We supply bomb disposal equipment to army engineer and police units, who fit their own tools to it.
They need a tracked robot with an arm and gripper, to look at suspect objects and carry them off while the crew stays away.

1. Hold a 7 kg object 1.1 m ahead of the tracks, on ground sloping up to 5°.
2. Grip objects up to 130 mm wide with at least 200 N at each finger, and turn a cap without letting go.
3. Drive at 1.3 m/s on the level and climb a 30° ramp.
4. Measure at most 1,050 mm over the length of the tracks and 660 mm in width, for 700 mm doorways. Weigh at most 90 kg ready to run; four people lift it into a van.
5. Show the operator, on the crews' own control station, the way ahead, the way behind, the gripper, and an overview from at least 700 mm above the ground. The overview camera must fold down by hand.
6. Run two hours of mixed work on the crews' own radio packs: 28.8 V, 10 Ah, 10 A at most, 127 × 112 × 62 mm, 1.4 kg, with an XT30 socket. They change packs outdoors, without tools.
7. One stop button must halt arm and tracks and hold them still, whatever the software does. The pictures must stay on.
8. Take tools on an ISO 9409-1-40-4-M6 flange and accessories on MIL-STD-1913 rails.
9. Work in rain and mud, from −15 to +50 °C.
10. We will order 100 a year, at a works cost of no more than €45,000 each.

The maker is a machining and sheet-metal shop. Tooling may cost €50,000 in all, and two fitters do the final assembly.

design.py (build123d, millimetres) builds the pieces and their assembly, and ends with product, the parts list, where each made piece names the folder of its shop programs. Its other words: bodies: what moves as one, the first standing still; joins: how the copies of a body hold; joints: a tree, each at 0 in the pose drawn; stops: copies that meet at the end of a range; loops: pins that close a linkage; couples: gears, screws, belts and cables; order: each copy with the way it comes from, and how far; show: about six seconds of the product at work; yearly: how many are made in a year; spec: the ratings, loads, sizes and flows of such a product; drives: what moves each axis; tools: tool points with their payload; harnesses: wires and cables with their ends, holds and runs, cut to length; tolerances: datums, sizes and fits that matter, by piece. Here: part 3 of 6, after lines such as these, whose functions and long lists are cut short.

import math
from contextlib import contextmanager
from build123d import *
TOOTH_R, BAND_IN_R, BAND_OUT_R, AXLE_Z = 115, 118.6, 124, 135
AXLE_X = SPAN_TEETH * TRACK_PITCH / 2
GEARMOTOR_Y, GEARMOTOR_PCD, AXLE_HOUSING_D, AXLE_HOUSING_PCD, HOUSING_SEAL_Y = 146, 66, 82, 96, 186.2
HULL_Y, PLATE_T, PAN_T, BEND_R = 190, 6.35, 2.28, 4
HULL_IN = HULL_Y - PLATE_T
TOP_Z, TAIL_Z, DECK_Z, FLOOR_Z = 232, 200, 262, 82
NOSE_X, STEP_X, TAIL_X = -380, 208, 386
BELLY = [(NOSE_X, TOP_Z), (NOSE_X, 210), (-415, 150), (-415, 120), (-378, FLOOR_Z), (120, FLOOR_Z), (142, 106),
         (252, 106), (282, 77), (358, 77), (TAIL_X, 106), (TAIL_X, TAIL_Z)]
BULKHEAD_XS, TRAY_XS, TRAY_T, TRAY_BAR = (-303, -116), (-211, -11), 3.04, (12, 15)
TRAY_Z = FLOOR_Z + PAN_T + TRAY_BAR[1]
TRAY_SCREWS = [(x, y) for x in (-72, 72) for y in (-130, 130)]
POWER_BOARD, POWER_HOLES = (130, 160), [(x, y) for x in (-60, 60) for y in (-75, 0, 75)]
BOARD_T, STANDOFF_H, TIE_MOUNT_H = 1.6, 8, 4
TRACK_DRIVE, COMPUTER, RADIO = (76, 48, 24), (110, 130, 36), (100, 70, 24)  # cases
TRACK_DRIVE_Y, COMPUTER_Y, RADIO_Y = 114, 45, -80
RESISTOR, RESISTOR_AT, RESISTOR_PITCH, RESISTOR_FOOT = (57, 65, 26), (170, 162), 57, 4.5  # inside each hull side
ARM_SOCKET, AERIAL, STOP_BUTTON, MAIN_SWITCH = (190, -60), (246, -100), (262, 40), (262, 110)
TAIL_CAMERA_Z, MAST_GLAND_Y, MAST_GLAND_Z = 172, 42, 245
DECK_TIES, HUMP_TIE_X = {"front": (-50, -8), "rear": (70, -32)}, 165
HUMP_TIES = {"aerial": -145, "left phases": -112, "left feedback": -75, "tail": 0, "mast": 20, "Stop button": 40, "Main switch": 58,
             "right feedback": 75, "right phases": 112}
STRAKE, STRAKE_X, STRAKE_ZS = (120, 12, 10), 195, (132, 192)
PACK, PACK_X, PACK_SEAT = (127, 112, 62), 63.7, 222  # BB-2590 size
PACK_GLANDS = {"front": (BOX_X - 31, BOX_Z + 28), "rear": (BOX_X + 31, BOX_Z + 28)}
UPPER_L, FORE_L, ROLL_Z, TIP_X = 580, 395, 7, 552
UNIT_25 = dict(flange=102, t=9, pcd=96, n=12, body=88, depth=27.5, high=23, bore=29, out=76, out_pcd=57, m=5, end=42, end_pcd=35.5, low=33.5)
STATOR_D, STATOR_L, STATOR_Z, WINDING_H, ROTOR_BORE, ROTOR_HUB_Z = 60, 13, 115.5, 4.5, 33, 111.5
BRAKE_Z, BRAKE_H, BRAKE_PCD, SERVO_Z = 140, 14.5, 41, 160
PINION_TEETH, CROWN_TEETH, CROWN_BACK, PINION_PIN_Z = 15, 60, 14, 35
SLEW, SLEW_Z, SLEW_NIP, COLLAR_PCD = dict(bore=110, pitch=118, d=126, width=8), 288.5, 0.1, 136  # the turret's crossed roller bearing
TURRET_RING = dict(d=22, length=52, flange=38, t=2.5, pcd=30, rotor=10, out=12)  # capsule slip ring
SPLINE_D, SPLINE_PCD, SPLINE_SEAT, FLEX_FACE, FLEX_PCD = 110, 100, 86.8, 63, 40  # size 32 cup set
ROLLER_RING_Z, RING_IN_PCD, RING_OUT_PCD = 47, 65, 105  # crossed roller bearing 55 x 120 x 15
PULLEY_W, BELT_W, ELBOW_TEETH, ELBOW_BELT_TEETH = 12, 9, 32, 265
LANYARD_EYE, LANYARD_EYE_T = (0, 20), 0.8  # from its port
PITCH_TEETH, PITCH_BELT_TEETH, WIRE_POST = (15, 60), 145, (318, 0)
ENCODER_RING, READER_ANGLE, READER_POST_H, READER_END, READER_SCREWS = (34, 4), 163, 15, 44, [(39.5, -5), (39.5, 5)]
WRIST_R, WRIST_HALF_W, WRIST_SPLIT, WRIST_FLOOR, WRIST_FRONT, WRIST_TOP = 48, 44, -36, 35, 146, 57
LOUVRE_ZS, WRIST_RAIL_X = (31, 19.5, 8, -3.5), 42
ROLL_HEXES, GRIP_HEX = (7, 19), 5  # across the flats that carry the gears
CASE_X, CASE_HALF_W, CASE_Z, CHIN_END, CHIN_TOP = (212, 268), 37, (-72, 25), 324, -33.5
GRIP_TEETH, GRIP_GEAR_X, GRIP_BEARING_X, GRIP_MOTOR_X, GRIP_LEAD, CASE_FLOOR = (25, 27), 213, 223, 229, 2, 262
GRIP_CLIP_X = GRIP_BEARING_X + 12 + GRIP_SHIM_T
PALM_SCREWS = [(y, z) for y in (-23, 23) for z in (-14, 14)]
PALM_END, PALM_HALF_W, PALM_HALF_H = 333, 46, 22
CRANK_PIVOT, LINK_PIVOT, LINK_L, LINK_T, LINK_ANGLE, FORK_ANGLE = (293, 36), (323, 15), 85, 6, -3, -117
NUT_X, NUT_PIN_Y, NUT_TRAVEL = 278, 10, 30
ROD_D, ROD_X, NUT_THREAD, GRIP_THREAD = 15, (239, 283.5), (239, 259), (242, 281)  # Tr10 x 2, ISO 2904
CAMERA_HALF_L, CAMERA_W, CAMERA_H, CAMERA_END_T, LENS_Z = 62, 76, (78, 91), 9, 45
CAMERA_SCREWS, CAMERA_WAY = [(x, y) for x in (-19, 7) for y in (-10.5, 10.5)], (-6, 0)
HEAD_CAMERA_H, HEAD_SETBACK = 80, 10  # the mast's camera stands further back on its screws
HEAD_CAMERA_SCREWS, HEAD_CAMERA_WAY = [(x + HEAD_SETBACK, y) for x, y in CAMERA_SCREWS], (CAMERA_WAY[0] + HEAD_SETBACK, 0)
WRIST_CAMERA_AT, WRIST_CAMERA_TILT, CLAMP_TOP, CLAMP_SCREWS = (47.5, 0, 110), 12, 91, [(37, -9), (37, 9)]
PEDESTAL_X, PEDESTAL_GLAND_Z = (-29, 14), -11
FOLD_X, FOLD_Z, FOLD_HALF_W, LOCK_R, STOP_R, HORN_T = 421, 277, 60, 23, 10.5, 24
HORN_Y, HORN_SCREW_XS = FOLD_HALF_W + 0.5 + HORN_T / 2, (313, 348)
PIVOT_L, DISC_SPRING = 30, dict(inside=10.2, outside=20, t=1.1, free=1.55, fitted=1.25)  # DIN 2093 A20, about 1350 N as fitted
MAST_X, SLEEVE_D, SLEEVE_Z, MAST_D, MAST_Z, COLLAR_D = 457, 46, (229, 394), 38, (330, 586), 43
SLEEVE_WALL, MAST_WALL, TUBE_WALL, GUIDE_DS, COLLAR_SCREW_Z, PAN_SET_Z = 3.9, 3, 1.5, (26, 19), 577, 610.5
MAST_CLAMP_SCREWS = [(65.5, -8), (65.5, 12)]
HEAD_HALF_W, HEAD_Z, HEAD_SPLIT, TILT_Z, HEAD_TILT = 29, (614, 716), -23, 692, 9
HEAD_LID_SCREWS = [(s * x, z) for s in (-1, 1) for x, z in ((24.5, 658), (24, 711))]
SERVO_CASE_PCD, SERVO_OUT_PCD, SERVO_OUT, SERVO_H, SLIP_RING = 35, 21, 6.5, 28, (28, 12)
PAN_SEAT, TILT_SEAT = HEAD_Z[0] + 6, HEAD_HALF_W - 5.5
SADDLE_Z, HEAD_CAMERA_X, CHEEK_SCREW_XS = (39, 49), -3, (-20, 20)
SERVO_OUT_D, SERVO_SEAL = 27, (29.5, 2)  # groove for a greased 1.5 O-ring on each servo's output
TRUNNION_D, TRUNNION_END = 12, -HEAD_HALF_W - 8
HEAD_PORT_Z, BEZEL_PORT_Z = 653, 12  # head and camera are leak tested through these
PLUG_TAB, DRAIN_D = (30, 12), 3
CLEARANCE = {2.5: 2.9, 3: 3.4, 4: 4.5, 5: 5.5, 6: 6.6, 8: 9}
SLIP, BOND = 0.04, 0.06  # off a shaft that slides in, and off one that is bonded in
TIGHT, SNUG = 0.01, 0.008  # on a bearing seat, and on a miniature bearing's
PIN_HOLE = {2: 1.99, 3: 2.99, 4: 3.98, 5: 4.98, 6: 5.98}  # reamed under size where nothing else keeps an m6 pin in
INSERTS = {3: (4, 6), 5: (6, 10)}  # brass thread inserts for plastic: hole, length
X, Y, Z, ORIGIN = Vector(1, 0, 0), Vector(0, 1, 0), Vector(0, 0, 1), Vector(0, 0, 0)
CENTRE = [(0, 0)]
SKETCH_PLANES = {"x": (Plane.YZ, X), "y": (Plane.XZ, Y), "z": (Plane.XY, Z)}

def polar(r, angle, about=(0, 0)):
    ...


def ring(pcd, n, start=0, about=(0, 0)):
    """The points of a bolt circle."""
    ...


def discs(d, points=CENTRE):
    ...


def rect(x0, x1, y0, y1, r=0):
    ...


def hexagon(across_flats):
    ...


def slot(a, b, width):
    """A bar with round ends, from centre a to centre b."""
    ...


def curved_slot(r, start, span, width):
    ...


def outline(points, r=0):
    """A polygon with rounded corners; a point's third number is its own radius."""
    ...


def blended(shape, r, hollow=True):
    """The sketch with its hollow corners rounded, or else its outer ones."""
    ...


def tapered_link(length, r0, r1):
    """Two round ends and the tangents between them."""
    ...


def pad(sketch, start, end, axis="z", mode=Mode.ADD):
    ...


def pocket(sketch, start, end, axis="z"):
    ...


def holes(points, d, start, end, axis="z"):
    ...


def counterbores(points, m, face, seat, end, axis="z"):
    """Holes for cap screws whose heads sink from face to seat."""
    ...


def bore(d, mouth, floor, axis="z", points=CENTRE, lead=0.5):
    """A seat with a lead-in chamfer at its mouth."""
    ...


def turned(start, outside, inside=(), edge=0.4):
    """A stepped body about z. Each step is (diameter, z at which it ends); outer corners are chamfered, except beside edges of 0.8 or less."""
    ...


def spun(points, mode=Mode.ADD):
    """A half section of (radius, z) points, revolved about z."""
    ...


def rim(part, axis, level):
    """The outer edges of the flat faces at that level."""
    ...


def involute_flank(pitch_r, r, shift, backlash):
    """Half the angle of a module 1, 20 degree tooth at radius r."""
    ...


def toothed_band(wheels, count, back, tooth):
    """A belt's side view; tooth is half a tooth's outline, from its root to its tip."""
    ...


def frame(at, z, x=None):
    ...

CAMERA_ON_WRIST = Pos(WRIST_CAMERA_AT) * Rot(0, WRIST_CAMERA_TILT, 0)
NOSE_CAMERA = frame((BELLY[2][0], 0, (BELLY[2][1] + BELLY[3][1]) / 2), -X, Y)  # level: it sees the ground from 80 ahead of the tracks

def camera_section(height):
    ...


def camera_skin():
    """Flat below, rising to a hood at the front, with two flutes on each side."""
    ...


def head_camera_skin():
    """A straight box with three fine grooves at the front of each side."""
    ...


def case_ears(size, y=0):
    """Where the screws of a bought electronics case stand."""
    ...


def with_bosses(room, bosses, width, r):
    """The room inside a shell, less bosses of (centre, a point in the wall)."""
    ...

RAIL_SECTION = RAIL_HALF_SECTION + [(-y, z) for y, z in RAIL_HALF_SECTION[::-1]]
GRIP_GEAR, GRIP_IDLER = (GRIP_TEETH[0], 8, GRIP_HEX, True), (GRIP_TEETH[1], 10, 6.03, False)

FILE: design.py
def make_palm():
    with BuildPart() as palm:
        neck, slot_end = CRANK_PIVOT[0] - 12, ROD_X[1] + NUT_TRAVEL - 3.5
        half = [(CASE_X[1], 28), (neck, 28, 5), (neck, PALM_HALF_W, 5), (PALM_END, PALM_HALF_W, 5)]
        pad(outline(half + [(x, -y, *r) for x, y, *r in half[::-1]]), -PALM_HALF_H, PALM_HALF_H)
        pocket(rect(CASE_X[1], slot_end, -16.1, 16.1) + slot((slot_end, -13), (slot_end, 13), 10), -PALM_HALF_H, PALM_HALF_H)  # guides the nut
        for side in (-1, 1):
            pocket(rect(neck + 1, CRANK_PIVOT[0] + 8, -15, 15, 3.5), side * 19, side * PALM_HALF_W, "y")
            pocket(rect(neck - 15, CRANK_PIVOT[0], -15, 15), side * 28, side * PALM_HALF_W, "y")
            pocket(rect(CRANK_PIVOT[0], PALM_END + 5, -3.5, 3.5), side * (PALM_HALF_W - 14), side * PALM_HALF_W, "y")
            pocket(rect(CRANK_PIVOT[0] + 11, PALM_END - 3, side * 25, side * (PALM_HALF_W - 3), 5), -PALM_HALF_H, PALM_HALF_H)
            holes([(x, side * y) for x, y in (CRANK_PIVOT, LINK_PIVOT)], 12, -PALM_HALF_H, PALM_HALF_H)
        holes(PALM_SCREWS, 4, CASE_X[1], CASE_X[1] + 9, "x")
    return palm.part


def make_grip_screw():
    """Its collar takes the thrust of gripping, and a clip in front of the bearing that of opening."""
    with BuildPart() as screw:
        collar = GRIP_GEAR_X + GRIP_GEAR[1]
        turned(CASE_X[0] + 0.3, [(5.7, collar), (14, GRIP_BEARING_X), (10 + TIGHT, GRIP_CLIP_X), (8, GRIP_CLIP_X + 1.05), (10 - SLIP, GRIP_CLIP_X + 3.2),
                                 (7.4, GRIP_THREAD[0]), (10, GRIP_THREAD[1])], edge=0.1)
        pocket(discs(8) - hexagon(GRIP_HEX - SLIP), CASE_X[0], collar)
    return screw.part

NUT_BLANK = [(5, ROD_X[0]), (ROD_D / 2 - 0.5, ROD_X[0]), (ROD_D / 2, ROD_X[0] + 0.5), (ROD_D / 2, NUT_X - 6), (19.5, NUT_X - 6), (20, NUT_X - 5.5), (20, ROD_X[1]),
             (5.5, ROD_X[1]), (5.5, NUT_THREAD[1]), (5, NUT_THREAD[1])]


def make_grip_nut():
    """A hollow rod full of grease, plugged in front, that slides through a wiper: the screw is never in the open."""
    with BuildPart() as nut:
        spun(NUT_BLANK)
        pocket(discs(42) - rect(-11, 11, -16, 16, 1), NUT_X - 6, ROD_X[1])
        holes([(-NUT_PIN_Y, NUT_X), (NUT_PIN_Y, NUT_X)], PIN_HOLE[6], -11, 11, "x")
    return nut.part


def make_finger_crank():
    with BuildPart() as crank:
        fork = Rot(0, 0, FORK_ANGLE) * rect(0, 33, -8, 8, 2)
        pad(blended(slot((0, 0), (LINK_L, 0), 15) + discs(20) + fork, 3.5), 0, LINK_T)
        pocket(slot(polar(25.5, FORK_ANGLE), polar(40, FORK_ANGLE), 6.1), 0, LINK_T)
        holes([(0, 0), (LINK_L, 0)], 8, 0, LINK_T)
    return crank.part


def make_finger_link():
    with BuildPart() as link:
        pad(slot((0, 0), (LINK_L, 0), 14), 0, LINK_T)
        holes([(0, 0), (LINK_L, 0)], 8, 0, LINK_T)
    return link.part


def make_finger_pivot():
    with BuildPart() as pin:
        shoulder, end = PALM_HALF_H + 1.1, PALM_HALF_H + 0.9 + LINK_T
        turned(-end, [(8 - SLIP, -shoulder), (10 - SLIP, shoulder), (8 - SLIP, end)], edge=0.3)
        for side in (-1, 1):
            holes(CENTRE, 5, side * end, side * (end - 13))
    return pin.part


def make_finger():
    with BuildPart() as finger:
        pad(outline([(340, 24), (340, 41), (388, 41), (418, 24), (418, 3), (397, 3), (368, 24, 10)], 4), -PALM_HALF_H, PALM_HALF_H)
        pad(outline([(405, 3), (TIP_X, 3, 2), (TIP_X, 14, 5), (414, 25), (405, 25)]), -17, 17)
        pocket(rect(423, TIP_X - 8, -13, 13, 8), 6, 26, "y")
        for x0, x1, half, floor in ((344, 367, 19, 38), (344, 386, 15, 38), (344, 412, 15, 24)):  # hollow from the inside
            pocket(rect(x0, x1, -half, half, 5), 0, floor, "y")
        holes([polar(LINK_L, LINK_ANGLE, pivot) for pivot in (CRANK_PIVOT, LINK_PIVOT)], 12, -PALM_HALF_H, PALM_HALF_H)
    return finger.part


def make_finger_pad():
    with BuildPart() as rubber:
        pad(rect(425, TIP_X - 3, -15, 15, 3), 0, 3)
    return rubber.part


# ================================================================ cameras
def camera_corners(height):
    return [(y, z) for y in (-31, 31) for z in (7, height - 7)]


def camera_shell(skin, heights, corner_d, screws, way):
    with BuildPart() as shell:
        add(skin)
        for end, height in zip((-1, 1), heights):
            pocket(rect(-35, 35, 3, height - 3, 22), end * CAMERA_HALF_L, 5, "x")
            holes(camera_corners(height), corner_d, end * CAMERA_HALF_L, end * (CAMERA_HALF_L - 9), "x")
        holes(screws, CLEARANCE[3], 0, 3)
        holes([way], 10, 0, 3)
    return shell.part


def make_camera_shell():
    return camera_shell(camera_skin(), CAMERA_H, INSERTS[3][0], CAMERA_SCREWS, CAMERA_WAY)


def make_head_camera_shell():
    return camera_shell(head_camera_skin(), (HEAD_CAMERA_H, HEAD_CAMERA_H), 3, HEAD_CAMERA_SCREWS, HEAD_CAMERA_WAY)


def camera_end(height):
    with BuildPart() as end:
        pad(camera_section(height), 0, CAMERA_END_T, "x")
        fillet(rim(end, Axis.X, CAMERA_END_T), 3)
        pocket(rect(-33, 33, 5, height - 5, 22), 0, 3, "x")
        counterbores(camera_corners(height), 3, CAMERA_END_T, 4, 0, "x")
    return end.part


def camera_bezel(height):
    with BuildPart() as bezel:
        add(camera_end(height))
        holes([(0, LENS_Z)], 54, CAMERA_END_T - 4, CAMERA_END_T, "x")
        holes([(0, LENS_Z)], 42, 0, CAMERA_END_T, "x")
    return bezel.part


def make_camera_bezel():
    return camera_bezel(CAMERA_H[1])


def make_head_camera_bezel():
    with BuildPart() as bezel:
        add(camera_bezel(HEAD_CAMERA_H))
        holes([(0, BEZEL_PORT_Z)], 4, 0, CAMERA_END_T, "x")
    return bezel.part


def make_head_camera_back():
    return camera_end(HEAD_CAMERA_H)


def make_camera_back():
    return camera_end(CAMERA_H[0])


def make_camera_pedestal():
    with BuildPart() as pedestal:
        pad(rect(*PEDESTAL_X, -16, 16), -30, 0)
        counterbores(CAMERA_SCREWS, 3, -30, -8, 0)
        holes([CAMERA_WAY], 10, PEDESTAL_GLAND_Z - 5, 0)
        holes([(0, PEDESTAL_GLAND_Z)], 12, PEDESTAL_X[0], PEDESTAL_X[0] + 13, "x")
        holes([(0, PEDESTAL_GLAND_Z)], 8.5, PEDESTAL_X[0], CAMERA_WAY[0], "x")
        with Locations(CAMERA_ON_WRIST.inverse() * Pos(0, 0, CLAMP_TOP)):
            Box(300, 50, 40, align=(Align.CENTER, Align.CENTER, Align.MAX), mode=Mode.SUBTRACT)
            with Locations(*CLAMP_SCREWS):
                Cylinder(2, 18, mode=Mode.SUBTRACT)
        chamfer(rim(pedestal, Axis.Y, -16) + rim(pedestal, Axis.Y, 16), 1.5)
    return pedestal.part


# ================================================================ mast
def make_mast_horn():
    with BuildPart() as horn:
        top, low = FOLD_Z + 14, FOLD_Z - 14
        pad(outline([(302, TAIL_Z, 5.5), (302, TAIL_Z + 14, 5.5), (329, TAIL_Z + 14, 7), (337, 260, 6), (361, 260, 7), (378, top, 25), (FOLD_X + 14, top, 13),
                     (FOLD_X + 14, low, 13), (394, low, 10), (378, 235, 20), (378, TAIL_Z, 5.5)]), -HORN_T / 2, HORN_T / 2, "y")
        fillet(rim(horn, Axis.Y, -HORN_T / 2) + rim(horn, Axis.Y, HORN_T / 2), 5)
        holes([(FOLD_X, FOLD_Z)], 10, -HORN_T / 2, HORN_T / 2, "y")
        holes([(FOLD_X - LOCK_R, FOLD_Z)], 16, -HORN_T / 2, HORN_T / 2, "y")
        holes([(FOLD_X - STOP_R, FOLD_Z)], PIN_HOLE[5], -HORN_T / 2, HORN_T / 2, "y")
        counterbores([(HORN_SCREW_XS[0], 0)], 6, TAIL_Z + 14, TAIL_Z + 9, TAIL_Z)
        counterbores([(HORN_SCREW_XS[1], 0)], 6, 260, TAIL_Z + 9, TAIL_Z)
    return horn.part


def make_mast_foot():
    with BuildPart() as foot:
        offset = MAST_X - FOLD_X
        pad(outline([(-18, -19, 17), (72, -19, 3), (72, 23, 3), (-18, 23, 17)]), -28, 28, "y")
        pad(discs(30), -FOLD_HALF_W, FOLD_HALF_W, "y")
        pad(discs(2 * LOCK_R + 16), 28, FOLD_HALF_W, "y")  # lock drum
        holes([(-LOCK_R, 0), (0, -LOCK_R)], 8.2, FOLD_HALF_W, FOLD_HALF_W - 10, "y")
        for side in (-1, 1):
            holes(CENTRE, 8, side * FOLD_HALF_W, side * (FOLD_HALF_W - 18), "y")
            pocket(curved_slot(STOP_R, 180, 90, 5.2), side * FOLD_HALF_W, side * (FOLD_HALF_W - 4.5), "y")  # for the stop pin
        bore(SLEEVE_D, 23, -19, points=[(offset, 0)])
        pocket(rect(offset, 80, -2.5, 2.5), -19, 23)
        counterbores(MAST_CLAMP_SCREWS, 5, -28, -15, 0, "y")
        holes(MAST_CLAMP_SCREWS, 5, 0, 28, "y")
    return foot.part


def make_mast_sleeve():
    with BuildPart() as tube:
        pad(discs(SLEEVE_D) - discs(SLEEVE_D - 2 * SLEEVE_WALL), *SLEEVE_Z)
        holes([(0, MAST_GLAND_Z)], 8, -SLEEVE_D / 2, 0, "y")
    return tube.part


def make_mast_tube():
    with BuildPart() as tube:
        pad(discs(MAST_D) - discs(MAST_D - 2 * MAST_WALL), *MAST_Z)
        for axis in "xy":
            holes([(0, COLLAR_SCREW_Z)], 3, -MAST_D, MAST_D, axis)
    return tube.part


def make_mast_plug():
    """With a tab to prise it out by."""
    with BuildPart() as plug:
        reach, width = PLUG_TAB
        pad(Rot(0, 0, 180) * tapered_link(reach - width / 2, SLEEVE_D / 2, width / 2), SLEEVE_Z[0] - 3, SLEEVE_Z[0])
        pad(discs(MAST_D), SLEEVE_Z[0], SLEEVE_Z[0] + 7)
        chamfer(rim(plug, Axis.Z, SLEEVE_Z[0] + 7), 0.5)
        holes(CENTRE, DRAIN_D, SLEEVE_Z[0] - 3, SLEEVE_Z[0] + 7)  # drains the mast
    return plug.part


def make_mast_collar():
    with BuildPart() as collar:
        top = HEAD_Z[0] - 0.5
        turned(568, [(COLLAR_D, 588), (52, 594), (44, top)], [(MAST_D + 0.2, MAST_Z[1]), (12.5, top)], edge=0.6)
        counterbores(ring(SERVO_OUT_PCD, 4, 45), 3, MAST_Z[1], top - 7, top)
        for axis in "xy":
            holes([(0, COLLAR_SCREW_Z)], CLEARANCE[3], -MAST_D, MAST_D, axis)
        holes([(0, PAN_SET_Z)], 3, 0, 14, "x")  # the slip ring's set screw
        holes([(0, PAN_SET_Z)], CLEARANCE[3], 14, MAST_D, "x")
    return collar.part


def head_profile():
    return rect(-HEAD_HALF_W, HEAD_HALF_W, *HEAD_Z, 4)


def make_head_body():
    with BuildPart() as body:
        pad(head_profile(), HEAD_SPLIT, HEAD_HALF_W, "y")
        chamfer(rim(body, Axis.Y, HEAD_HALF_W), 1.5)
        room = outline([(-26, PAN_SEAT), (26, PAN_SEAT), (26, 702), (15, HEAD_Z[1] - 3), (-15, HEAD_Z[1] - 3), (-26, 702)])
        pocket(with_bosses(room, [((x, z), (2 * x, z)) for x, z in HEAD_LID_SCREWS if z < TILT_Z], 8, 6.5), HEAD_SPLIT, TILT_SEAT, "y")
        holes(HEAD_LID_SCREWS, 3, HEAD_SPLIT, HEAD_SPLIT + 8, "y")
        holes(CENTRE, SERVO_OUT_D + 0.5, HEAD_Z[0], PAN_SEAT)
        holes(CENTRE, SERVO_SEAL[0], PAN_SEAT - SERVO_SEAL[1], PAN_SEAT)
        counterbores(ring(SERVO_CASE_PCD, 4, 45), 2.5, HEAD_Z[0], HEAD_Z[0] + 3, PAN_SEAT)
        holes([(0, TILT_Z)], SERVO_OUT_D + 0.5, TILT_SEAT, HEAD_HALF_W, "y")
        holes([(0, TILT_Z)], SERVO_SEAL[0], TILT_SEAT, TILT_SEAT + SERVO_SEAL[1], "y")
        holes([(0, HEAD_PORT_Z)], 3, 0, HEAD_HALF_W, "x")
        counterbores(ring(SERVO_CASE_PCD, 4, 45, (0, TILT_Z)), 2.5, HEAD_HALF_W, HEAD_HALF_W - 2.5, TILT_SEAT, "y")
    return body.part


def make_head_lid():
    with BuildPart() as lid:
        pad(head_profile(), -HEAD_HALF_W, HEAD_SPLIT, "y")
        chamfer(rim(lid, Axis.Y, -HEAD_HALF_W), 1.5)
        pad(discs(TRUNNION_D - SLIP, [(0, TILT_Z)]), TRUNNION_END, -HEAD_HALF_W, "y")  # hollow trunnion, with a gland in its end
        chamfer(rim(lid, Axis.Y, TRUNNION_END), 0.5)
        holes([(0, TILT_Z)], 8, TRUNNION_END, HEAD_SPLIT, "y")
        counterbores(HEAD_LID_SCREWS, 3, -HEAD_HALF_W, HEAD_SPLIT - 2.5, HEAD_SPLIT, "y")
    return lid.part


def cheek():
    with BuildPart() as plate:
        pad(blended(discs(29) + rect(-11, 11, 0, 30) + rect(-28, 28, 22, SADDLE_Z[1], 3), 3.5), 0, 6)
        holes([(x, sum(SADDLE_Z) / 2) for x in CHEEK_SCREW_XS], CLEARANCE[4], 0, 6)
    return plate.part


def make_drive_cheek():
    with BuildPart() as plate:
        add(cheek())
        pad(discs(13), -2, 0)  # hub
        holes(ring(SERVO_OUT_PCD, 4, 45), CLEARANCE[3], 0, 6)
    return plate.part


def make_idle_cheek():
    with BuildPart() as plate:
        add(cheek())
        holes(CENTRE, TRUNNION_D + 2, 0, 6)
        holes([(HEAD_CAMERA_X + CAMERA_WAY[0], sum(SADDLE_Z) / 2 - 1)], 8, 0, 6)
    return plate.part


def make_saddle():
    with BuildPart() as saddle:
        low, top = SADDLE_Z
        half, way = HEAD_HALF_W + 1, HEAD_CAMERA_X + CAMERA_WAY[0]
        pad(rect(-28, 28, -half, half), low, top)
        counterbores([(HEAD_CAMERA_X + x, y) for x, y in CAMERA_SCREWS], 3, low, top - 4, top)
        holes([(way, 0)], 10, low + 1.5, top)
        holes([(way, (low + top) / 2 - 1)], 4.8, -half, 0, "y")
        for side in (-1, 1):
            holes([(x, (low + top) / 2) for x in CHEEK_SCREW_XS], 4, side * half, side * (half - 10), "y")
    return saddle.part


# ================================================================ standard parts
CAP_HEADS = {2.5: (4.5, 2), 3: (5.5, 2.5), 4: (7, 3), 5: (8.5, 4), 6: (10, 5), 8: (13, 6)}  # ISO 4762: head, key
BUTTON_HEADS = {3: (5.7, 1.65, 2), 4: (7.6, 2.2, 2.5), 5: (9.5, 2.75, 3), 6: (10.5, 3.3, 4), 8: (14, 4.4, 5)}  # ISO 7380
BEARINGS = {"698": (8, 11.5, 19, 6), "6800": (10, 12.9, 19, 5), "6801": (12, 14.9, 21, 5), "6805": (25, 28.8, 37, 7),
            "6001": (12, 17.1, 28, 8), "6005": (25, 32, 47, 12), "3000": (10, 15, 26, 12), "6812": (60, 67, 78, 10)}  # bore, inner ring, outside, width


def make_cap_screw(m, length):
    with BuildPart() as screw:
        head, key = CAP_HEADS[m]
        spun([(0, -length), (0.38 * m, -length), (m / 2, 0.12 * m - length), (m / 2, 0), (head / 2, 0), (head / 2, 0.9 * m), (0.45 * head, m), (0, m)])
        pocket(hexagon(key), 0.45 * m, m)
    return screw.part


def make_button_screw(m, length):
    with BuildPart() as screw:
        head, high, key = BUTTON_HEADS[m]
        spun([(0, -length), (0.38 * m, -length), (m / 2, 0.12 * m - length), (m / 2, 0), (head / 2, 0), (head / 2, 0.15 * high),
              (0.45 * head, 0.4 * high), (0.62 * key, high), (0, high)])
        pocket(hexagon(key), 0.4 * high, high)
    return screw.part


def make_nut(m, across_flats, high):
    with BuildPart() as nut:
        pad(hexagon(across_flats) - discs(m), 0, high)
    return nut.part


def make_ring(inside, outside, width):
    """A washer, a seal, a bearing's ring or, without a bore, a disc."""
    with BuildPart() as part:
        pad(discs(outside) - discs(inside) if inside else discs(outside), 0, width)
    return part.part


def make_inner_ring(size):
    with BuildPart() as race:
        inside, middle, _, width = BEARINGS[size]
        turned(0, [(middle, width)], [(inside, width)], edge=0.3)
    return race.part


def make_outer_ring(size):
    with BuildPart() as race:
        _, middle, outside, width = BEARINGS[size]
        turned(0, [(outside, width)], [(middle + 0.1, width)], edge=0.3)
    return race.part


def make_dowel(d, length):
    with BuildPart() as pin:
        turned(0, [(d, length)], edge=d / 10)
    return pin.part


def make_key(width, high, length):
    """Lies on its seat at x = 0, from z = 0 on."""
    with BuildPart() as key:
        pad(slot((0, width / 2), (0, length - width / 2), width), 0, high, "x")
    return key.part


def make_circlip(inside, outside, t):
    with BuildPart() as clip:
        pad(discs(outside) - discs(inside) - rect(-2, 2, -outside, 0), 0, t)
    return clip.part


def make_e_clip(groove, outside, t):
    with BuildPart() as clip:
        pad(discs(outside) - discs(groove) - outline([(-0.4 * groove, 0), (0.4 * groove, 0), (0.65 * groove, -outside / 2), (-0.65 * groove, -outside / 2)]), 0, t)
    return clip.part


def make_o_ring(inside, thick):
    with BuildPart() as cord:
        Torus((inside + thick) / 2, thick / 2)
    return cord.part


def make_standoff(high, stud):
    with BuildPart() as post:
        pad(hexagon(5.5), 0, high)
        pad(discs(3), -stud, 0)
        holes(CENTRE, 3, high - 6, high)
    return post.part


def make_flanged_bush(d):
    with BuildPart() as bush:
        turned(-6, [(d + 2, 0), (d + 8, 1)], [(d, 1)], edge=0.2)
    return bush.part


def make_shoulder_screw():
    with BuildPart() as screw:
        turned(-13, [(8, 0), (10 - SLIP, PIVOT_L), (16, PIVOT_L + 7)])
        pocket(hexagon(5), PIVOT_L + 3, PIVOT_L + 7)
    return screw.part


def make_disc_spring():
    """As fitted, standing on its outer edge."""
    with BuildPart() as spring:
        inside, outside, t, high = DISC_SPRING["inside"] / 2, DISC_SPRING["outside"] / 2, DISC_SPRING["t"], DISC_SPRING["fitted"]
        spun([(inside, high - t), (outside, 0), (outside, t), (inside, high)])
    return spring.part


def make_insert(m):
    with BuildPart() as insert:
        pad(discs(INSERTS[m][0]) - discs(m), -INSERTS[m][1], 0)
    return insert.part


def make_pull_dowel():
    with BuildPart() as pin:
        turned(-10, [(4, 0)])
        holes(CENTRE, 2, -5, 0)
    return pin.part


GLANDS = {8: (11, 6, 15, 5), 12: (15, 8, 22, 7.5)}  # across flats, thread, height, bore


def make_gland(m, cable):
    """With its seal drawn shut on the cable."""
    with BuildPart() as gland:
        across, thread, high, way = GLANDS[m]
        turned(-thread, [(m, 0), (across - 1, high)], edge=1)
        pad(hexagon(across), 0, 3)
        pad(hexagon(across), 0.35 * high, 0.75 * high)
        holes(CENTRE, way, -thread, high)
        pad(discs(way) - discs(cable + 0.1), 3, 9)
    return gland.part


def make_blanking_plug():
    with BuildPart() as plug:
        turned(-6, [(12, 0), (17, 6)], edge=1)
        pocket(hexagon(6), 2, 6)
    return plug.part


def make_lanyard():
    """A loop of coated wire from a nylon ring on a blanking plug's head to an eyelet under a screw."""
    with BuildPart() as lanyard:
        x, y = LANYARD_EYE
        pad(discs(20) - discs(16.9), 2, 4)
        pad(slot((x, y), (x - 5, y), 6) - discs(3.2, [LANYARD_EYE]), 0, LANYARD_EYE_T)
        pad(rect(x - 8, x - 4, y - 1.5, y + 1.5), 0, 2.6)
        with BuildLine() as way:
            Spline((-9.2, 0, 3), (-24, 0.2 * y, 11), (-30, 0.6 * y, 19), (x - 22, y, 6), (x - 6, y, 1.4), tangents=(-X, X))
        with BuildSketch(Plane(way.line @ 0, z_dir=way.line % 0)):
            Circle(0.75)
        sweep()
    return lanyard.part


def make_breather():
    with BuildPart() as vent:
        turned(-6, [(12, 0), (13, 5), (16, 9)], edge=1)
        pad(hexagon(16), 0, 4)
    return vent.part


def make_grommet(hole):
    """Lines a hole in a 3 mm wall."""
    with BuildPart() as grommet:
        turned(-3, [(hole - BOND, 0), (hole + 1.5, 0.8)], [(hole - 1.2, 0.8)], edge=0.2)
    return grommet.part


def make_rubber_buffer():
    with BuildPart() as buffer:
        turned(-3, [(10, 0)])
    return buffer.part


def make_tie_mount():
    with BuildPart() as mount:
        pad(rect(-6, 6, -6, 6, 1), 0, 1)
        pad(rect(-4, 4, 0, TIE_MOUNT_H) - rect(-2, 2, 0, TIE_MOUNT_H - 1.2), -2.5, 2.5, "y")
    return mount.part


LATCH = dict(m=8, thread=10, pin=4, out=5, across=10, knob=16, top=20)
MAST_LOCK = dict(m=16, thread=HORN_T, pin=8, out=8, across=19, knob=31, top=37)


def make_plunger_body(size):
    with BuildPart() as body:
        pad(discs(size["m"]), -size["thread"], 0)
        pad(hexagon(size["across"]), 0, 6)
        holes(CENTRE, size["pin"], -size["thread"], 6)
    return body.part


def make_plunger_pin(size):
    with BuildPart() as pin:
        turned(-size["thread"] - size["out"], [(size["pin"] - SLIP, 6), (size["across"], size["top"] - 7), (size["knob"], size["top"])], edge=0.8)
    return pin.part


# ================================================================ bought drives and units
TRACK_MOTOR = dict(d=80, length=97, brake=(48, 40), pcd=GEARMOTOR_PCD, n=4, start=45, m=5, deep=12)
PITCH_MOTOR = dict(d=45, length=36, pcd=32, n=3, start=0, m=3, deep=6, boss=16, shaft_d=6, shaft=22.5)
ROLL_MOTOR = dict(d=32, length=90, brake=(22, 14), pcd=26, n=4, start=45, m=3, deep=6, boss=16, shaft_d=8, shaft=27)
GRIP_MOTOR = dict(d=26, length=66, pcd=19, n=4, start=45, m=2.5, deep=6, boss=12, shaft_d=6, shaft=15.5)


def motor_screws(motor, about=(0, 0)):
    return ring(motor["pcd"], motor["n"], motor["start"], about)


def make_motor_case(motor):
    """Its flange is at z = 0, its body below."""
    with BuildPart() as case:
        d, length = motor["d"], motor["length"]
        pilot = [(motor["boss"] - SLIP, 2.5)] if "boss" in motor else []
        turned(-length, [(d - 2, -length / 2), (d, 0), *pilot])
        if "brake" in motor:
            pad(discs(motor["brake"][0]), -length - motor["brake"][1], -length)
        holes(motor_screws(motor), motor["m"], -motor["deep"], 0)
        holes(CENTRE, *((motor["shaft_d"] + 0.1, -10, 3) if pilot else (34.1, -30, 0)))
    return case.part


def make_track_motor_output():
    with BuildPart() as sleeve:
        pad(discs(34) - discs(20) - rect(0, 12.8, -3, 3), -29.9, 0)
    return sleeve.part


def make_motor_output(motor, across_flats=0, length=0):
    """With a hexagon of that length on its end, or else one flat."""
    with BuildPart() as shaft:
        turned(-9.9, [(motor["shaft_d"] - SLIP, motor["shaft"])], edge=0.3)
        if across_flats:
            pocket(discs(2 * across_flats) - hexagon(across_flats - SLIP), motor["shaft"] - length, motor["shaft"])
        else:
            pocket(rect(2.5, 4, -4, 4), 12, motor["shaft"])
    return shaft.part


def make_stator():
    with BuildPart() as stator:
        end = STATOR_Z + STATOR_L
        turned(STATOR_Z - WINDING_H, [(56.4, STATOR_Z), (STATOR_D - BOND, end), (56.4, end + WINDING_H)], [(43, end + WINDING_H)])
    return stator.part


def make_brake_body():
    with BuildPart() as brake:
        turned(BRAKE_Z, [(48, BRAKE_Z + BRAKE_H)], [(14, BRAKE_Z + 2), (36, BRAKE_Z + 5.2), (14, BRAKE_Z + BRAKE_H)], edge=0.3)
        holes(ring(BRAKE_PCD, 3, 60), CLEARANCE[3], BRAKE_Z, BRAKE_Z + BRAKE_H)
    return brake.part


def make_brake_disc():
    with BuildPart() as disc:
        pad(discs(35.8) - (discs(8) - rect(3.02, 5, -5, 5)), BRAKE_Z + 2.1, BRAKE_Z + 5.1)
    return disc.part


def bevel_gear(teeth, mate, shift, first, hub):
    """Module 1, 9 wide, apex at the origin; hub is its half section from the heel round to the toe."""
    cone, reach = math.atan2(teeth, mate), math.hypot(teeth, mate) / 2
    along, out = Vector(math.sin(cone), 0, math.cos(cone)), Vector(math.cos(cone), 0, -math.sin(cone))
    virtual, toe, root = teeth / 2 / math.cos(cone), 1 - 9 / reach, shift - 1.25
    flank = [polar(virtual + h, math.degrees(involute_flank(virtual, virtual + h, shift, 0.1))) for h in (root - 0.3, shift - 0.7, shift - 0.2, shift + 0.4, shift + 1)]
    heel = [along * reach + out * (r - virtual) + Y * w for r, w in flank + [(r, -w) for r, w in flank[::-1]]]
    corner = along * reach + out * root
    with BuildPart() as gear:
        spun([(corner.X * (toe - 0.003), corner.Z * (toe - 0.003)), (corner.X * 1.003, corner.Z * 1.003), *hub])
        tooth = Solid.make_loft([Wire.make_polygon([p * size for p in heel]) for size in (1, toe)], ruled=True)
        with PolarLocations(0, teeth, first):
            add(tooth)
    return gear.part


def make_bevel_pinion():
    with BuildPart() as pinion:
        add(bevel_gear(PINION_TEETH, CROWN_TEETH, 0.35, 180, [(6, 30.5), (6, 38.5), (3, 38.5), (3, 21.3)]))
        holes([(0, PINION_PIN_Z)], 2, -7, 7, "y")
    return pinion.part


def crown(hub):
    return bevel_gear(CROWN_TEETH, PINION_TEETH, -0.35, 180 / CROWN_TEETH, [(28.5, CROWN_BACK), *hub, (20.8, 10)])


def centring_collar(unit, start, end):
    """Goes over the h7 end of a reducer's input."""
    pad(discs(unit["end"] + 5) - discs(unit["end"] + 0.02), start, end)


def make_ring_crown():
    with BuildPart() as gear:
        add(crown([(UNIT_25["bore"] / 2, CROWN_BACK), (UNIT_25["bore"] / 2, 10)]))
        centring_collar(UNIT_25, CROWN_BACK, CROWN_BACK + 3)
        holes(ring(UNIT_25["end_pcd"], 4, 45), CLEARANCE[3], 10, CROWN_BACK)
    return gear.part


def make_hub_crown():
    with BuildPart() as gear:
        add(crown([(6, CROWN_BACK), (6, -5), (10, -5), (10, 10)]))
        holes(CENTRE, 3, -11, 11, "y")
    return gear.part


def make_unit_case(unit):
    with BuildPart() as case:
        turned(-unit["depth"], [(unit["body"] - SLIP, 0), (unit["flange"], unit["t"]), (unit["body"] - SLIP, unit["high"] - 4)],
               [(unit["end"] + 0.1, 3), (unit["out"] + 0.1, unit["high"] - 4)], edge=0.2)
        holes(ring(unit["pcd"], unit["n"]), CLEARANCE[3], 0, unit["t"])
    return case.part


def make_unit_output(unit):
    with BuildPart() as output:
        turned(3.1, [(unit["out"] - SLIP, unit["high"])], [(unit["bore"], unit["high"])])
        holes(ring(unit["out_pcd"], 8, 22.5), unit["m"], unit["high"] - 11, unit["high"])
    return output.part


def make_unit_input(unit):
    with BuildPart() as shaft:
        turned(-unit["low"], [(unit["end"], 2.8)], [(unit["bore"], 2.8)], edge=0.2)
        holes(ring(unit["end_pcd"], 4, 45), 3, -unit["low"], 10 - unit["low"])
    return shaft.part


def make_circular_spline():
    with BuildPart() as spline:
        turned(SPLINE_SEAT, [(SPLINE_D - SLIP, SPLINE_SEAT + 14)], [(81.4, SPLINE_SEAT + 14)])
        holes(ring(SPLINE_PCD, 12), CLEARANCE[5], SPLINE_SEAT, SPLINE_SEAT + 14)
    return spline.part


def make_flexspline():
    with BuildPart() as cup:
        turned(FLEX_FACE, [(52, FLEX_FACE + 3), (81.2, SPLINE_SEAT + 14)], [(26, FLEX_FACE + 5), (79.8, SPLINE_SEAT + 14)], edge=0)
        holes(ring(FLEX_PCD, 8), CLEARANCE[8], FLEX_FACE, FLEX_FACE + 5)
    return cup.part


def make_wave_generator():
    with BuildPart() as wave:
        turned(SPLINE_SEAT, [(79.6, SPLINE_SEAT + 14), (31.4, SPLINE_SEAT + 20.2)], [(14, SPLINE_SEAT + 20.2)], edge=0.2)
        pocket(rect(0, 9.3, -2.5, 2.5), SPLINE_SEAT, SPLINE_SEAT + 20.2)
    return wave.part


def make_roller_outer_ring():
    with BuildPart() as race:
        turned(ROLLER_RING_Z, [(120, ROLLER_RING_Z + 15)], [(85.1, ROLLER_RING_Z + 15)])
        counterbores(ring(RING_OUT_PCD, 8, 22.5), 5, ROLLER_RING_Z, ROLLER_RING_Z + 5.4, ROLLER_RING_Z + 15)
    return race.part


def make_roller_inner_ring():
    with BuildPart() as race:
        turned(ROLLER_RING_Z, [(85, ROLLER_RING_Z + 15)], [(55, ROLLER_RING_Z + 15)])
        holes(ring(RING_IN_PCD, 8), 5, ROLLER_RING_Z, ROLLER_RING_Z + 15)
    return race.part


def make_slew_outer_ring():
    with BuildPart() as race:
        turned(SLEW_Z, [(SLEW["d"] - TIGHT, SLEW_Z + SLEW["width"])], [(SLEW["pitch"] + 0.1, SLEW_Z + SLEW["width"])])
    return race.part


def make_slew_inner_ring():
    with BuildPart() as race:
        turned(SLEW_Z, [(SLEW["pitch"], SLEW_Z + SLEW["width"])], [(SLEW["bore"], SLEW_Z + SLEW["width"])])
    return race.part


def pulley(teeth, pitch, d):
    """The toothed rim of an HTD pulley, from z = 0, between two thin flanges."""
    with BuildPart() as wheel:
        tip = teeth * pitch / math.pi - 0.24 * pitch
        pad(discs(tip) - discs(0.64 * pitch, ring(tip - 0.2 * pitch, teeth)), 0, PULLEY_W)
        for z in (0, PULLEY_W - 1):
            pad(discs(tip + 3), z, z + 1)
        holes(CENTRE, d, 0, PULLEY_W)
    return wheel.part


def make_ring_pulley(teeth, pitch, unit, collar_z):
    with BuildPart() as wheel:
        add(pulley(teeth, pitch, unit["bore"]))
        centring_collar(unit, collar_z, collar_z + 3)
        holes(ring(unit["end_pcd"], 4, 45), CLEARANCE[3], 0, PULLEY_W)
    return wheel.part


def make_cross_pulley():
    with BuildPart() as wheel:
        add(pulley(ELBOW_TEETH, 5, 14.03))
        pad(discs(22) - discs(14.03), -10, 0)
        holes([(0, -5)], 3, -12, 12, "y")
    return wheel.part


def make_motor_pulley():
    with BuildPart() as wheel:
        add(pulley(PITCH_TEETH[0], 3, 6))
        pad(discs(15) - discs(6), PULLEY_W, PULLEY_W + 6)
        holes([(0, PULLEY_W + 3)], 3, 0, 8, "x")
    return wheel.part


def make_belt(wheels, count, pitch):
    with BuildPart() as belt:
        land = 0.115 * pitch
        pad(toothed_band(wheels, count, 0.235 * pitch, [(0.3 * pitch, land), (0.16 * pitch, land + 0.38 * pitch)]), -BELT_W / 2, BELT_W / 2)
    return belt.part


def make_set_screw(m, length):
    with BuildPart() as screw:
        turned(-length, [(m, 0)], edge=m / 10)
        pocket(hexagon(m / 2), -m / 2, 0)
    return screw.part


SET_SCREW_R = (12.5 - SLIP) / 2 + 5  # from a small slip ring's axis to the head of its set screw


def make_slip_ring_stator():
    with BuildPart() as capsule:
        turned(-SLIP_RING[0], [(12.5 - SLIP, 0)], [(0, -10), (8.1, 0)])
    return capsule.part


def make_slip_ring_rotor():
    with BuildPart() as rotor:
        turned(-9.9, [(8, SLIP_RING[1])])
    return rotor.part


def make_turret_ring_stator():
    with BuildPart() as capsule:
        size = TURRET_RING
        turned(-size["length"], [(size["d"], -size["t"]), (size["flange"], 0)], [(size["rotor"] + 0.1, 10 - size["length"]), (0, 0)])
        holes(ring(size["pcd"], 3, 60), CLEARANCE[3], -size["t"], 0)
    return capsule.part


def make_turret_ring_rotor():
    with BuildPart() as rotor:
        turned(-TURRET_RING["length"] - TURRET_RING["out"], [(TURRET_RING["rotor"], 9.9 - TURRET_RING["length"])])
    return rotor.part


def make_encoder_reader():
    with BuildPart() as reader:
        nose = ENCODER_RING[0] / 2 + 0.5
        pad(rect(nose, READER_END, -9, 9, 1), 0, 2)
        pad(rect(nose, 35, -6, 6, 1), 2, 8.5)
        for x, y in READER_SCREWS:  # slots, to set its gap
            pocket(slot((x - 1.5, y), (x + 1.5, y), CLEARANCE[3]), 0, 2)
    return reader.part


def make_head_servo_case():
    with BuildPart() as case:
        turned(0, [(40, SERVO_H)], [(SERVO_OUT_D + 0.1, 6), (13, SERVO_H - 8), (12, SERVO_H)])
        holes(ring(SERVO_CASE_PCD, 4, 45), 2.5, 0, 7)
    return case.part


def make_head_servo_output():
    with BuildPart() as output:
        turned(-SERVO_OUT, [(SERVO_OUT_D, 5.9)], [(13, 5.9)])
        holes(ring(SERVO_OUT_PCD, 4, 45), 3, -SERVO_OUT, 7 - SERVO_OUT)
    return output.part


def make_block_camera():
    with BuildPart() as camera:
        pad(rect(-24, 40, -13, 13, 2), 3, 10)
        pad(rect(21, 40, -13, 13), 10, 30)
        pad(rect(-22, 22, LENS_Z - 22, LENS_Z + 22, 3), 14, 54, "x")
        pad(discs(38, [(0, LENS_Z)]), 54, 65, "x")
        holes(CAMERA_SCREWS + HEAD_CAMERA_SCREWS, 3, 3, 10)
        pocket(slot(CAMERA_WAY, HEAD_CAMERA_WAY, 12), 3, 10)
    return camera.part

def make_rail_clamp():
    """Grips a MIL-STD-1913 rail by its thumb nut."""
    with BuildPart() as clamp:
        pad(rect(WRIST_RAIL_X - 32, WRIST_RAIL_X + 26, -19, 19, 3), WRIST_TOP + 6, CLAMP_TOP)
        pad(rect(WRIST_RAIL_X - 38, WRIST_RAIL_X + 32, -22, 22, 3), CLAMP_TOP - 14, CLAMP_TOP - 6)
        pad(discs(16, [(WRIST_RAIL_X, WRIST_TOP + 13)]), -28, -19, "y")
        pocket(Pos(0, WRIST_TOP) * outline(RAIL_SECTION), WRIST_RAIL_X - 40, WRIST_RAIL_X + 40, "x")
        counterbores(CLAMP_SCREWS, 4, WRIST_TOP, CLAMP_TOP - 6, CLAMP_TOP)
    return clamp.part


def make_pack():
    with BuildPart() as pack:
        pad(rect(-PACK[0] / 2, PACK[0] / 2, -PACK[1] / 2, PACK[1] / 2, 5), PACK_SEAT, PACK_SEAT + PACK[2])
    return pack.part


def make_electronics_case(size):
    with BuildPart() as case:
        length, width, high = size
        pad(rect(-length / 2 - 10, length / 2 + 10, -width / 2, width / 2, 3), 0, 2)
        pad(rect(-length / 2, length / 2, -width / 2, width / 2, 3), 2, high)
        holes(case_ears(size), CLEARANCE[3], 0, 2)
    return case.part


def make_braking_resistor():
    with BuildPart() as resistor:
        x, y, high = RESISTOR[0] / 2, RESISTOR[1] / 2, RESISTOR[2]
        pad(rect(-x, x, -y, y, 4), 0, high)
        for side in (-1, 1):
            pocket(slot((0, side * RESISTOR_PITCH / 2), (0, side * 2 * y), 11), RESISTOR_FOOT, high)
        holes(ring(RESISTOR_PITCH, 2, 90), CLEARANCE[4], 0, RESISTOR_FOOT)
    return resistor.part


PANEL_GROOVE = 1.15  # for a 1.5 O-ring
# Panel fittings: thread, its length, and the steps above the panel.
FITTINGS = {"Drive camera": (16, 18, [(24, 6), (18, 9)]), "Stop button": (16, 22, [(24, 5), (14, 13), (30, 24)]),
            "Main switch": (16, 22, [(24, 6), (16, 16)]), "Aerial": (16, 12, [(24, 14), (18, 40), (14, 138)]),
            "Arm socket": (16, 14, [(24, 4), (17, 12)]), "Camera socket": (12, 8, [(16, 3), (12, 9)])}
PLUGS = {"Arm plug": (17, 4, 12, 22, 52), "Camera plug": (12, 3, 9, 17, 36)}  # bore, mouth, floor, body, height


def make_fitting(name):
    with BuildPart() as fitting:
        m, length, steps = FITTINGS[name]
        turned(-length, [(m, 0), *steps], edge=1)
        if m == 16:
            pocket(discs(20.6) - discs(16.6), 0, PANEL_GROOVE)
    return fitting.part


def make_plug(name):
    with BuildPart() as plug:
        inside, mouth, floor, body, high = PLUGS[name]
        turned(mouth, [(body, floor + 8), (body - 3, high - 10), (body - 6, high)], [(inside, floor), (0, high)], edge=0.8)
    return plug.part


NEEDLE_BEARING_BORE = 8  # shaft diameter, inside the needles
NEEDLE_BEARING_OD = 12  # outside diameter, once pressed in
NEEDLE_BEARING_L = 8  # width
NEEDLE_BEARING_NEEDLE = 1.5  # needle diameter
NEEDLE_BEARING_N = 15  # needles
NEEDLE_BEARING_WALL = 0.5  # cup wall


def make_needle_bearing_cup():
    with BuildPart() as cup:
        Cylinder(NEEDLE_BEARING_OD / 2, NEEDLE_BEARING_L)
        fillet(cup.edges().filter_by(GeomType.CIRCLE), 0.8 * NEEDLE_BEARING_WALL)  # drawn and rolled over
        Cylinder(NEEDLE_BEARING_OD / 2 - NEEDLE_BEARING_WALL, NEEDLE_BEARING_L - 2 * NEEDLE_BEARING_WALL, mode=Mode.SUBTRACT)
        Cylinder(NEEDLE_BEARING_BORE / 2 + 0.2 * NEEDLE_BEARING_NEEDLE, NEEDLE_BEARING_L, mode=Mode.SUBTRACT)  # the lips keep the cage in
    return Pos(0, 0, NEEDLE_BEARING_L / 2) * cup.part


def make_needle_bearing_needles():
    middle, room = (NEEDLE_BEARING_BORE + NEEDLE_BEARING_NEEDLE) / 2, NEEDLE_BEARING_L - 2 * NEEDLE_BEARING_WALL
    with BuildPart() as needles:
        Cylinder(middle + 0.25 * NEEDLE_BEARING_NEEDLE, room - 0.2)  # the cage
        Cylinder(middle - 0.2 * NEEDLE_BEARING_NEEDLE, room, mode=Mode.SUBTRACT)
        with PolarLocations(middle, NEEDLE_BEARING_N):
            Cylinder(NEEDLE_BEARING_NEEDLE / 2 - 0.01, room - 0.4 * NEEDLE_BEARING_NEEDLE - 0.6)
    return Pos(0, 0, NEEDLE_BEARING_L / 2) * needles.part


# ================================================================ putting it together
PLACES, BODIES, JOINS, ORDER, JOINTS, COUPLES, LOOPS, STOPS, DRIVES = {}, {"hull": []}, [], [], [], [], [], [], []
NAMED = {}  # the copies that wires end on
SIDES = {-1: "left", 1: "right"}
FLIP = Rot(180, 0, 0)
HERE = Location()


def numbers(vector):
    return [round(v, 4) + 0 for v in Vector(vector)]


class Bench:
    """Where copies are put together: a body, a frame that they are placed in, and a list of steps."""

    def __init__(self, body, place, steps):
        self.body, self.place, self.steps = body, place, steps

    def on(self, body=None, at=HERE):
        return Bench(body or self.body, self.place * at, self.steps)

    def point(self, *at):
        return numbers((self.place * Pos(*at)).position)

    def way(self, direction):
        return numbers((self.place * Pos(Vector(direction))).position - self.place.position)

    def copy(self, name, at=HERE, **joins):
        PLACES.setdefault(name, []).append(self.place * at)
        copy = f"{name}-{len(PLACES[name])}"
        BODIES.setdefault(self.body, []).append(copy)
        JOINS.extend([copy, other, kind] for kind, others in joins.items() for other in ([others] if isinstance(others, str) else others))
        return copy

    def step(self, copies, *moves):
        """Moves lead from the copies' place outward; without any they are wound on."""
        ways = [self.way(move) for move in moves]
        how = {"path": ways} if len(ways) > 1 else {"from": numbers(Vector(ways[0]).normalized()), "travel": round(Vector(ways[0]).length, 1)} if ways else {"in_place": "wound"}
        self.steps.append({"put": copies, **how})
        return copies

    def put(self, name, *moves, at=HERE, **joins):
        return self.step([self.copy(name, at, **joins)], *moves)[0]

    def several(self, name, places, *moves, **joins):
        return self.step([self.copy(name, at, **joins) for at in places], *moves)

    def pattern(self, name, points, level, side, travel, axis="z", then=(), **joins):
        """Copies that stand on a face at that level, toward that side."""
        plane, way = SKETCH_PLANES[axis]
        return self.several(name, [frame(plane.from_local_coords(p) + way * level, way * side) for p in points], way * side * travel, *then, **joins)

    def screws(self, m, length, points, level, side=1, axis="z", head="Cap", then=()):
        return self.pattern(f"{head} screw M{m}x{length}", points, level, side, length + 1, axis, then)

    def buttons(self, m, length, points, level, side=1, axis="z"):
        return self.screws(m, length, points, level, side, axis, "Button")

    def cross_pin(self, d, length, z, through):
        return self.put(f"Dowel {d}x{length}", Y * -(length + 2), at=frame((0, -length / 2, z), Y), press=through)

    def key(self, size, floor, z, shaft):
        return self.put("Key {}x{}x{}".format(*size), X * 8, at=Pos(floor, 0, z), press=shaft)

    def bearing(self, size, z, move, housing, inner_body, then=()):
        """Pressed into its housing; gives the inner ring."""
        outer = self.copy(f"Bearing {size} outer ring", Pos(0, 0, z), press=housing)
        return self.step([outer, self.on(inner_body).copy(f"Bearing {size} inner ring", Pos(0, 0, z))], move, *then)[1]

    def shaft_bearing(self, size, z, move, shaft, outer_body):
        """Pressed onto its shaft; gives the outer ring."""
        outer = self.on(outer_body).copy(f"Bearing {size} outer ring", Pos(0, 0, z))
        return self.step([outer, self.copy(f"Bearing {size} inner ring", Pos(0, 0, z), press=shaft)], move)[0]

    def tie_mount(self, name, host, at, normal, along, *then):
        place = frame(at, normal, along)
        NAMED[name] = self.put("Tie mount", Vector(normal) * 6, *then, at=place, glue=host), self.on(at=place)

    def joint(self, name, moves, limits=None, kind="hinge", at=ORIGIN, axis=Z, **words):
        JOINTS.append({"name": name, "type": kind, "on": self.body, "moves": moves, "at": self.point(Vector(at)), "axis": self.way(axis),
                       **({"range": list(limits)} if limits else {}), **words})
        return self.on(moves)

    @contextmanager
    def group(self, name, *moves):
        """What is built aside, and then put in as one."""
        aside = Bench(self.body, self.place, [])
        yield aside
        self.steps.append({"group": name, "steps": aside.steps})
        self.step(["@" + name], *moves)


def press(shaft, *rings):
    JOINS.extend([race, shaft, "press"] for race in rings)


def couple(follows, drive, between, **words):
    COUPLES.append({"follows": follows, "drive": drive, "between": list(between), **words})


def drive(joint, by, rated, peak, speed, **words):
    DRIVES.append({"joint": joint, "by": list(by), "rated": rated, "peak": peak, "speed": speed, **words})


def mount_fitting(panel, piece, name):
    if piece in FITTINGS:
        panel.put("O-ring 17x1.5", Z * 10, at=Pos(0, 0, PANEL_GROOVE / 2))
    NAMED[name] = panel.put(piece, Z * 30), panel


def build_hull(hull):
    pan = hull.put("Belly pan", Z * 10)
    bars = [Pos(x + dx, 0, TRAY_Z - TRAY_BAR[1] / 2) for x in TRAY_XS for dx, _ in TRAY_SCREWS[::2]]
    hull.several("Tray bar", bars, Z * 160, weld=pan)
    sides = [hull.put(piece, Y * side * 30, at=frame((0, y, 0), -Y, X), weld=pan) for piece, side, y in (("Hull side", -1, -HULL_IN), ("Far hull side", 1, HULL_Y))]
    walls = hull.several("Bulkhead", [frame((x - PLATE_T / 2, 0, 0), X, Y) for x in BULKHEAD_XS], Z * 80, weld=sides)
    tail = hull.put("Tail plate", Z * 50, at=Pos(0, 0, TAIL_Z - PLATE_T), weld=[*sides, pan])
    step = hull.put("Step plate", Z * 40, at=frame((STEP_X - PLATE_T, 0, 0), X, Y), weld=[*sides, tail])
    top = hull.put("Top plate", Z * 20, at=Pos(0, 0, TOP_Z - PLATE_T), weld=[*sides, *walls, pan, step])
    for side, plate in zip(SIDES, sides):
        hull.several("Strake", [Pos(STRAKE_X, side * (HULL_Y + STRAKE[1] / 2), z) for z in STRAKE_ZS], Y * side * 20, weld=plate)
        for place, (x, z) in PACK_GLANDS.items():
            mouth = hull.on(at=frame((x, side * HULL_IN, z), Y * -side, Z))
            NAMED[f"{SIDES[side]} {place} pack gland"] = mouth.put("Pack gland M12", Z * 35, X * 80), mouth

        wall = hull.on(at=frame((RESISTOR_AT[0], side * HULL_IN, RESISTOR_AT[1]), Y * -side, X))  # on heat sink paste
        to_hatch = (Z * 40, X * -130, Y * 120 * side)
        NAMED[f"{SIDES[side]} resistor"] = wall.put("Braking resistor", *to_hatch), wall
        wall.screws(4, 10, ring(RESISTOR_PITCH, 2, 90), RESISTOR_FOOT, then=to_hatch)
    by_hatch = (Vector(hull.on(at=NOSE_CAMERA).way(Z * -20)), X * 170, Z * 130)
    by_side = (X * (AXLE_X - TAIL_X), Z * (AXLE_Z - TAIL_CAMERA_Z), Y * 230)
    for name, piece, nut, place, way_in in (("nose camera", "Drive camera", 16, NOSE_CAMERA, by_hatch),
                                            ("tail camera", "Drive camera", 16, frame((TAIL_X, 0, TAIL_CAMERA_Z), X, Y), by_side),
                                            ("tail gland", "Gland M8", 8, frame((TAIL_X, MAST_GLAND_Y, TAIL_CAMERA_Z), X, Y), by_side)):
        mount_fitting(hull.on(at=place), piece, name)
        hull.put(f"Panel nut M{nut}", *way_in, at=place * Pos(0, 0, -PAN_T - 4))
    for name, at in (("Aerial", (*AERIAL, TAIL_Z)), ("Stop button", (*STOP_BUTTON, TAIL_Z)), ("Main switch", (*MAIN_SWITCH, TAIL_Z)), ("Arm socket", (*ARM_SOCKET, TOP_Z))):
        mount_fitting(hull.on(at=Pos(at)), name, name)
    for name, plate, at in (("upper tail tie", tail, (275, 0, TAIL_Z)), ("upper mast tie", tail, (275, 20, TAIL_Z)), ("arm tie", top, (112, -42, TOP_Z))):
        hull.tie_mount(name, plate, Vector(at) - Z * PLATE_T, -Z, X, X * -at[0], Z * 60)
    NAMED["pan"] = pan


def build_electronics(hull):
    def case(bench, name, key, size, y):
        NAMED[key] = bench.put(name, Z * 40, at=Pos(0, y, TRAY_T)), bench.on(at=Pos(0, y, TRAY_T))
        bench.buttons(3, 6, case_ears(size, y), TRAY_T + 2)

    front, rear = (hull.on(at=Pos(x, 0, TRAY_Z)) for x in TRAY_XS)
    with front.group("computer tray", Z * 150) as bench:
        bench.put("Computer tray", Z * 10)
        case(bench, "Computer", "computer", COMPUTER, COMPUTER_Y)
        case(bench, "Radio", "radio", RADIO, RADIO_Y)
    with rear.group("power tray", Z * 150) as bench:
        bench.put("Power tray", Z * 10)
        for side, word in SIDES.items():
            case(bench, "Track driver", f"{word} driver", TRACK_DRIVE, side * TRACK_DRIVE_Y)
        mount_board(bench.on(at=Pos(0, 0, TRAY_T)), "Power board", "power board", POWER_HOLES)
    for bay in (front, rear):
        bay.screws(4, 10, TRAY_SCREWS, TRAY_T)
    for k, at in enumerate(((35, 26), (-45, 14))):
        front.tie_mount(f"nose tie {k}", NAMED["computer"][0], (*at, TRAY_T + COMPUTER[2]), Z, X)
    for side, word in SIDES.items():
        rear.tie_mount(f"{word} resistor tie", NAMED[f"{word} driver"][0], (24, side * (TRACK_DRIVE_Y - 6), TRAY_T + TRACK_DRIVE[2]), Z, Vector(1, 2 * side, 0).normalized())
    for k, x in enumerate((-65, 75)):
        hull.tie_mount(f"aerial tie {k}", NAMED["pan"], (x, -157, FLOOR_Z + PAN_T), Z, X, Z * 60, Vector(0, 15, 100))
    for name, y in HUMP_TIES.items():
        hull.tie_mount(f"{name} tie", NAMED["pan"], (HUMP_TIE_X, y, BELLY[6][1] + PAN_T), Z, X, X * -80, Z * 130)
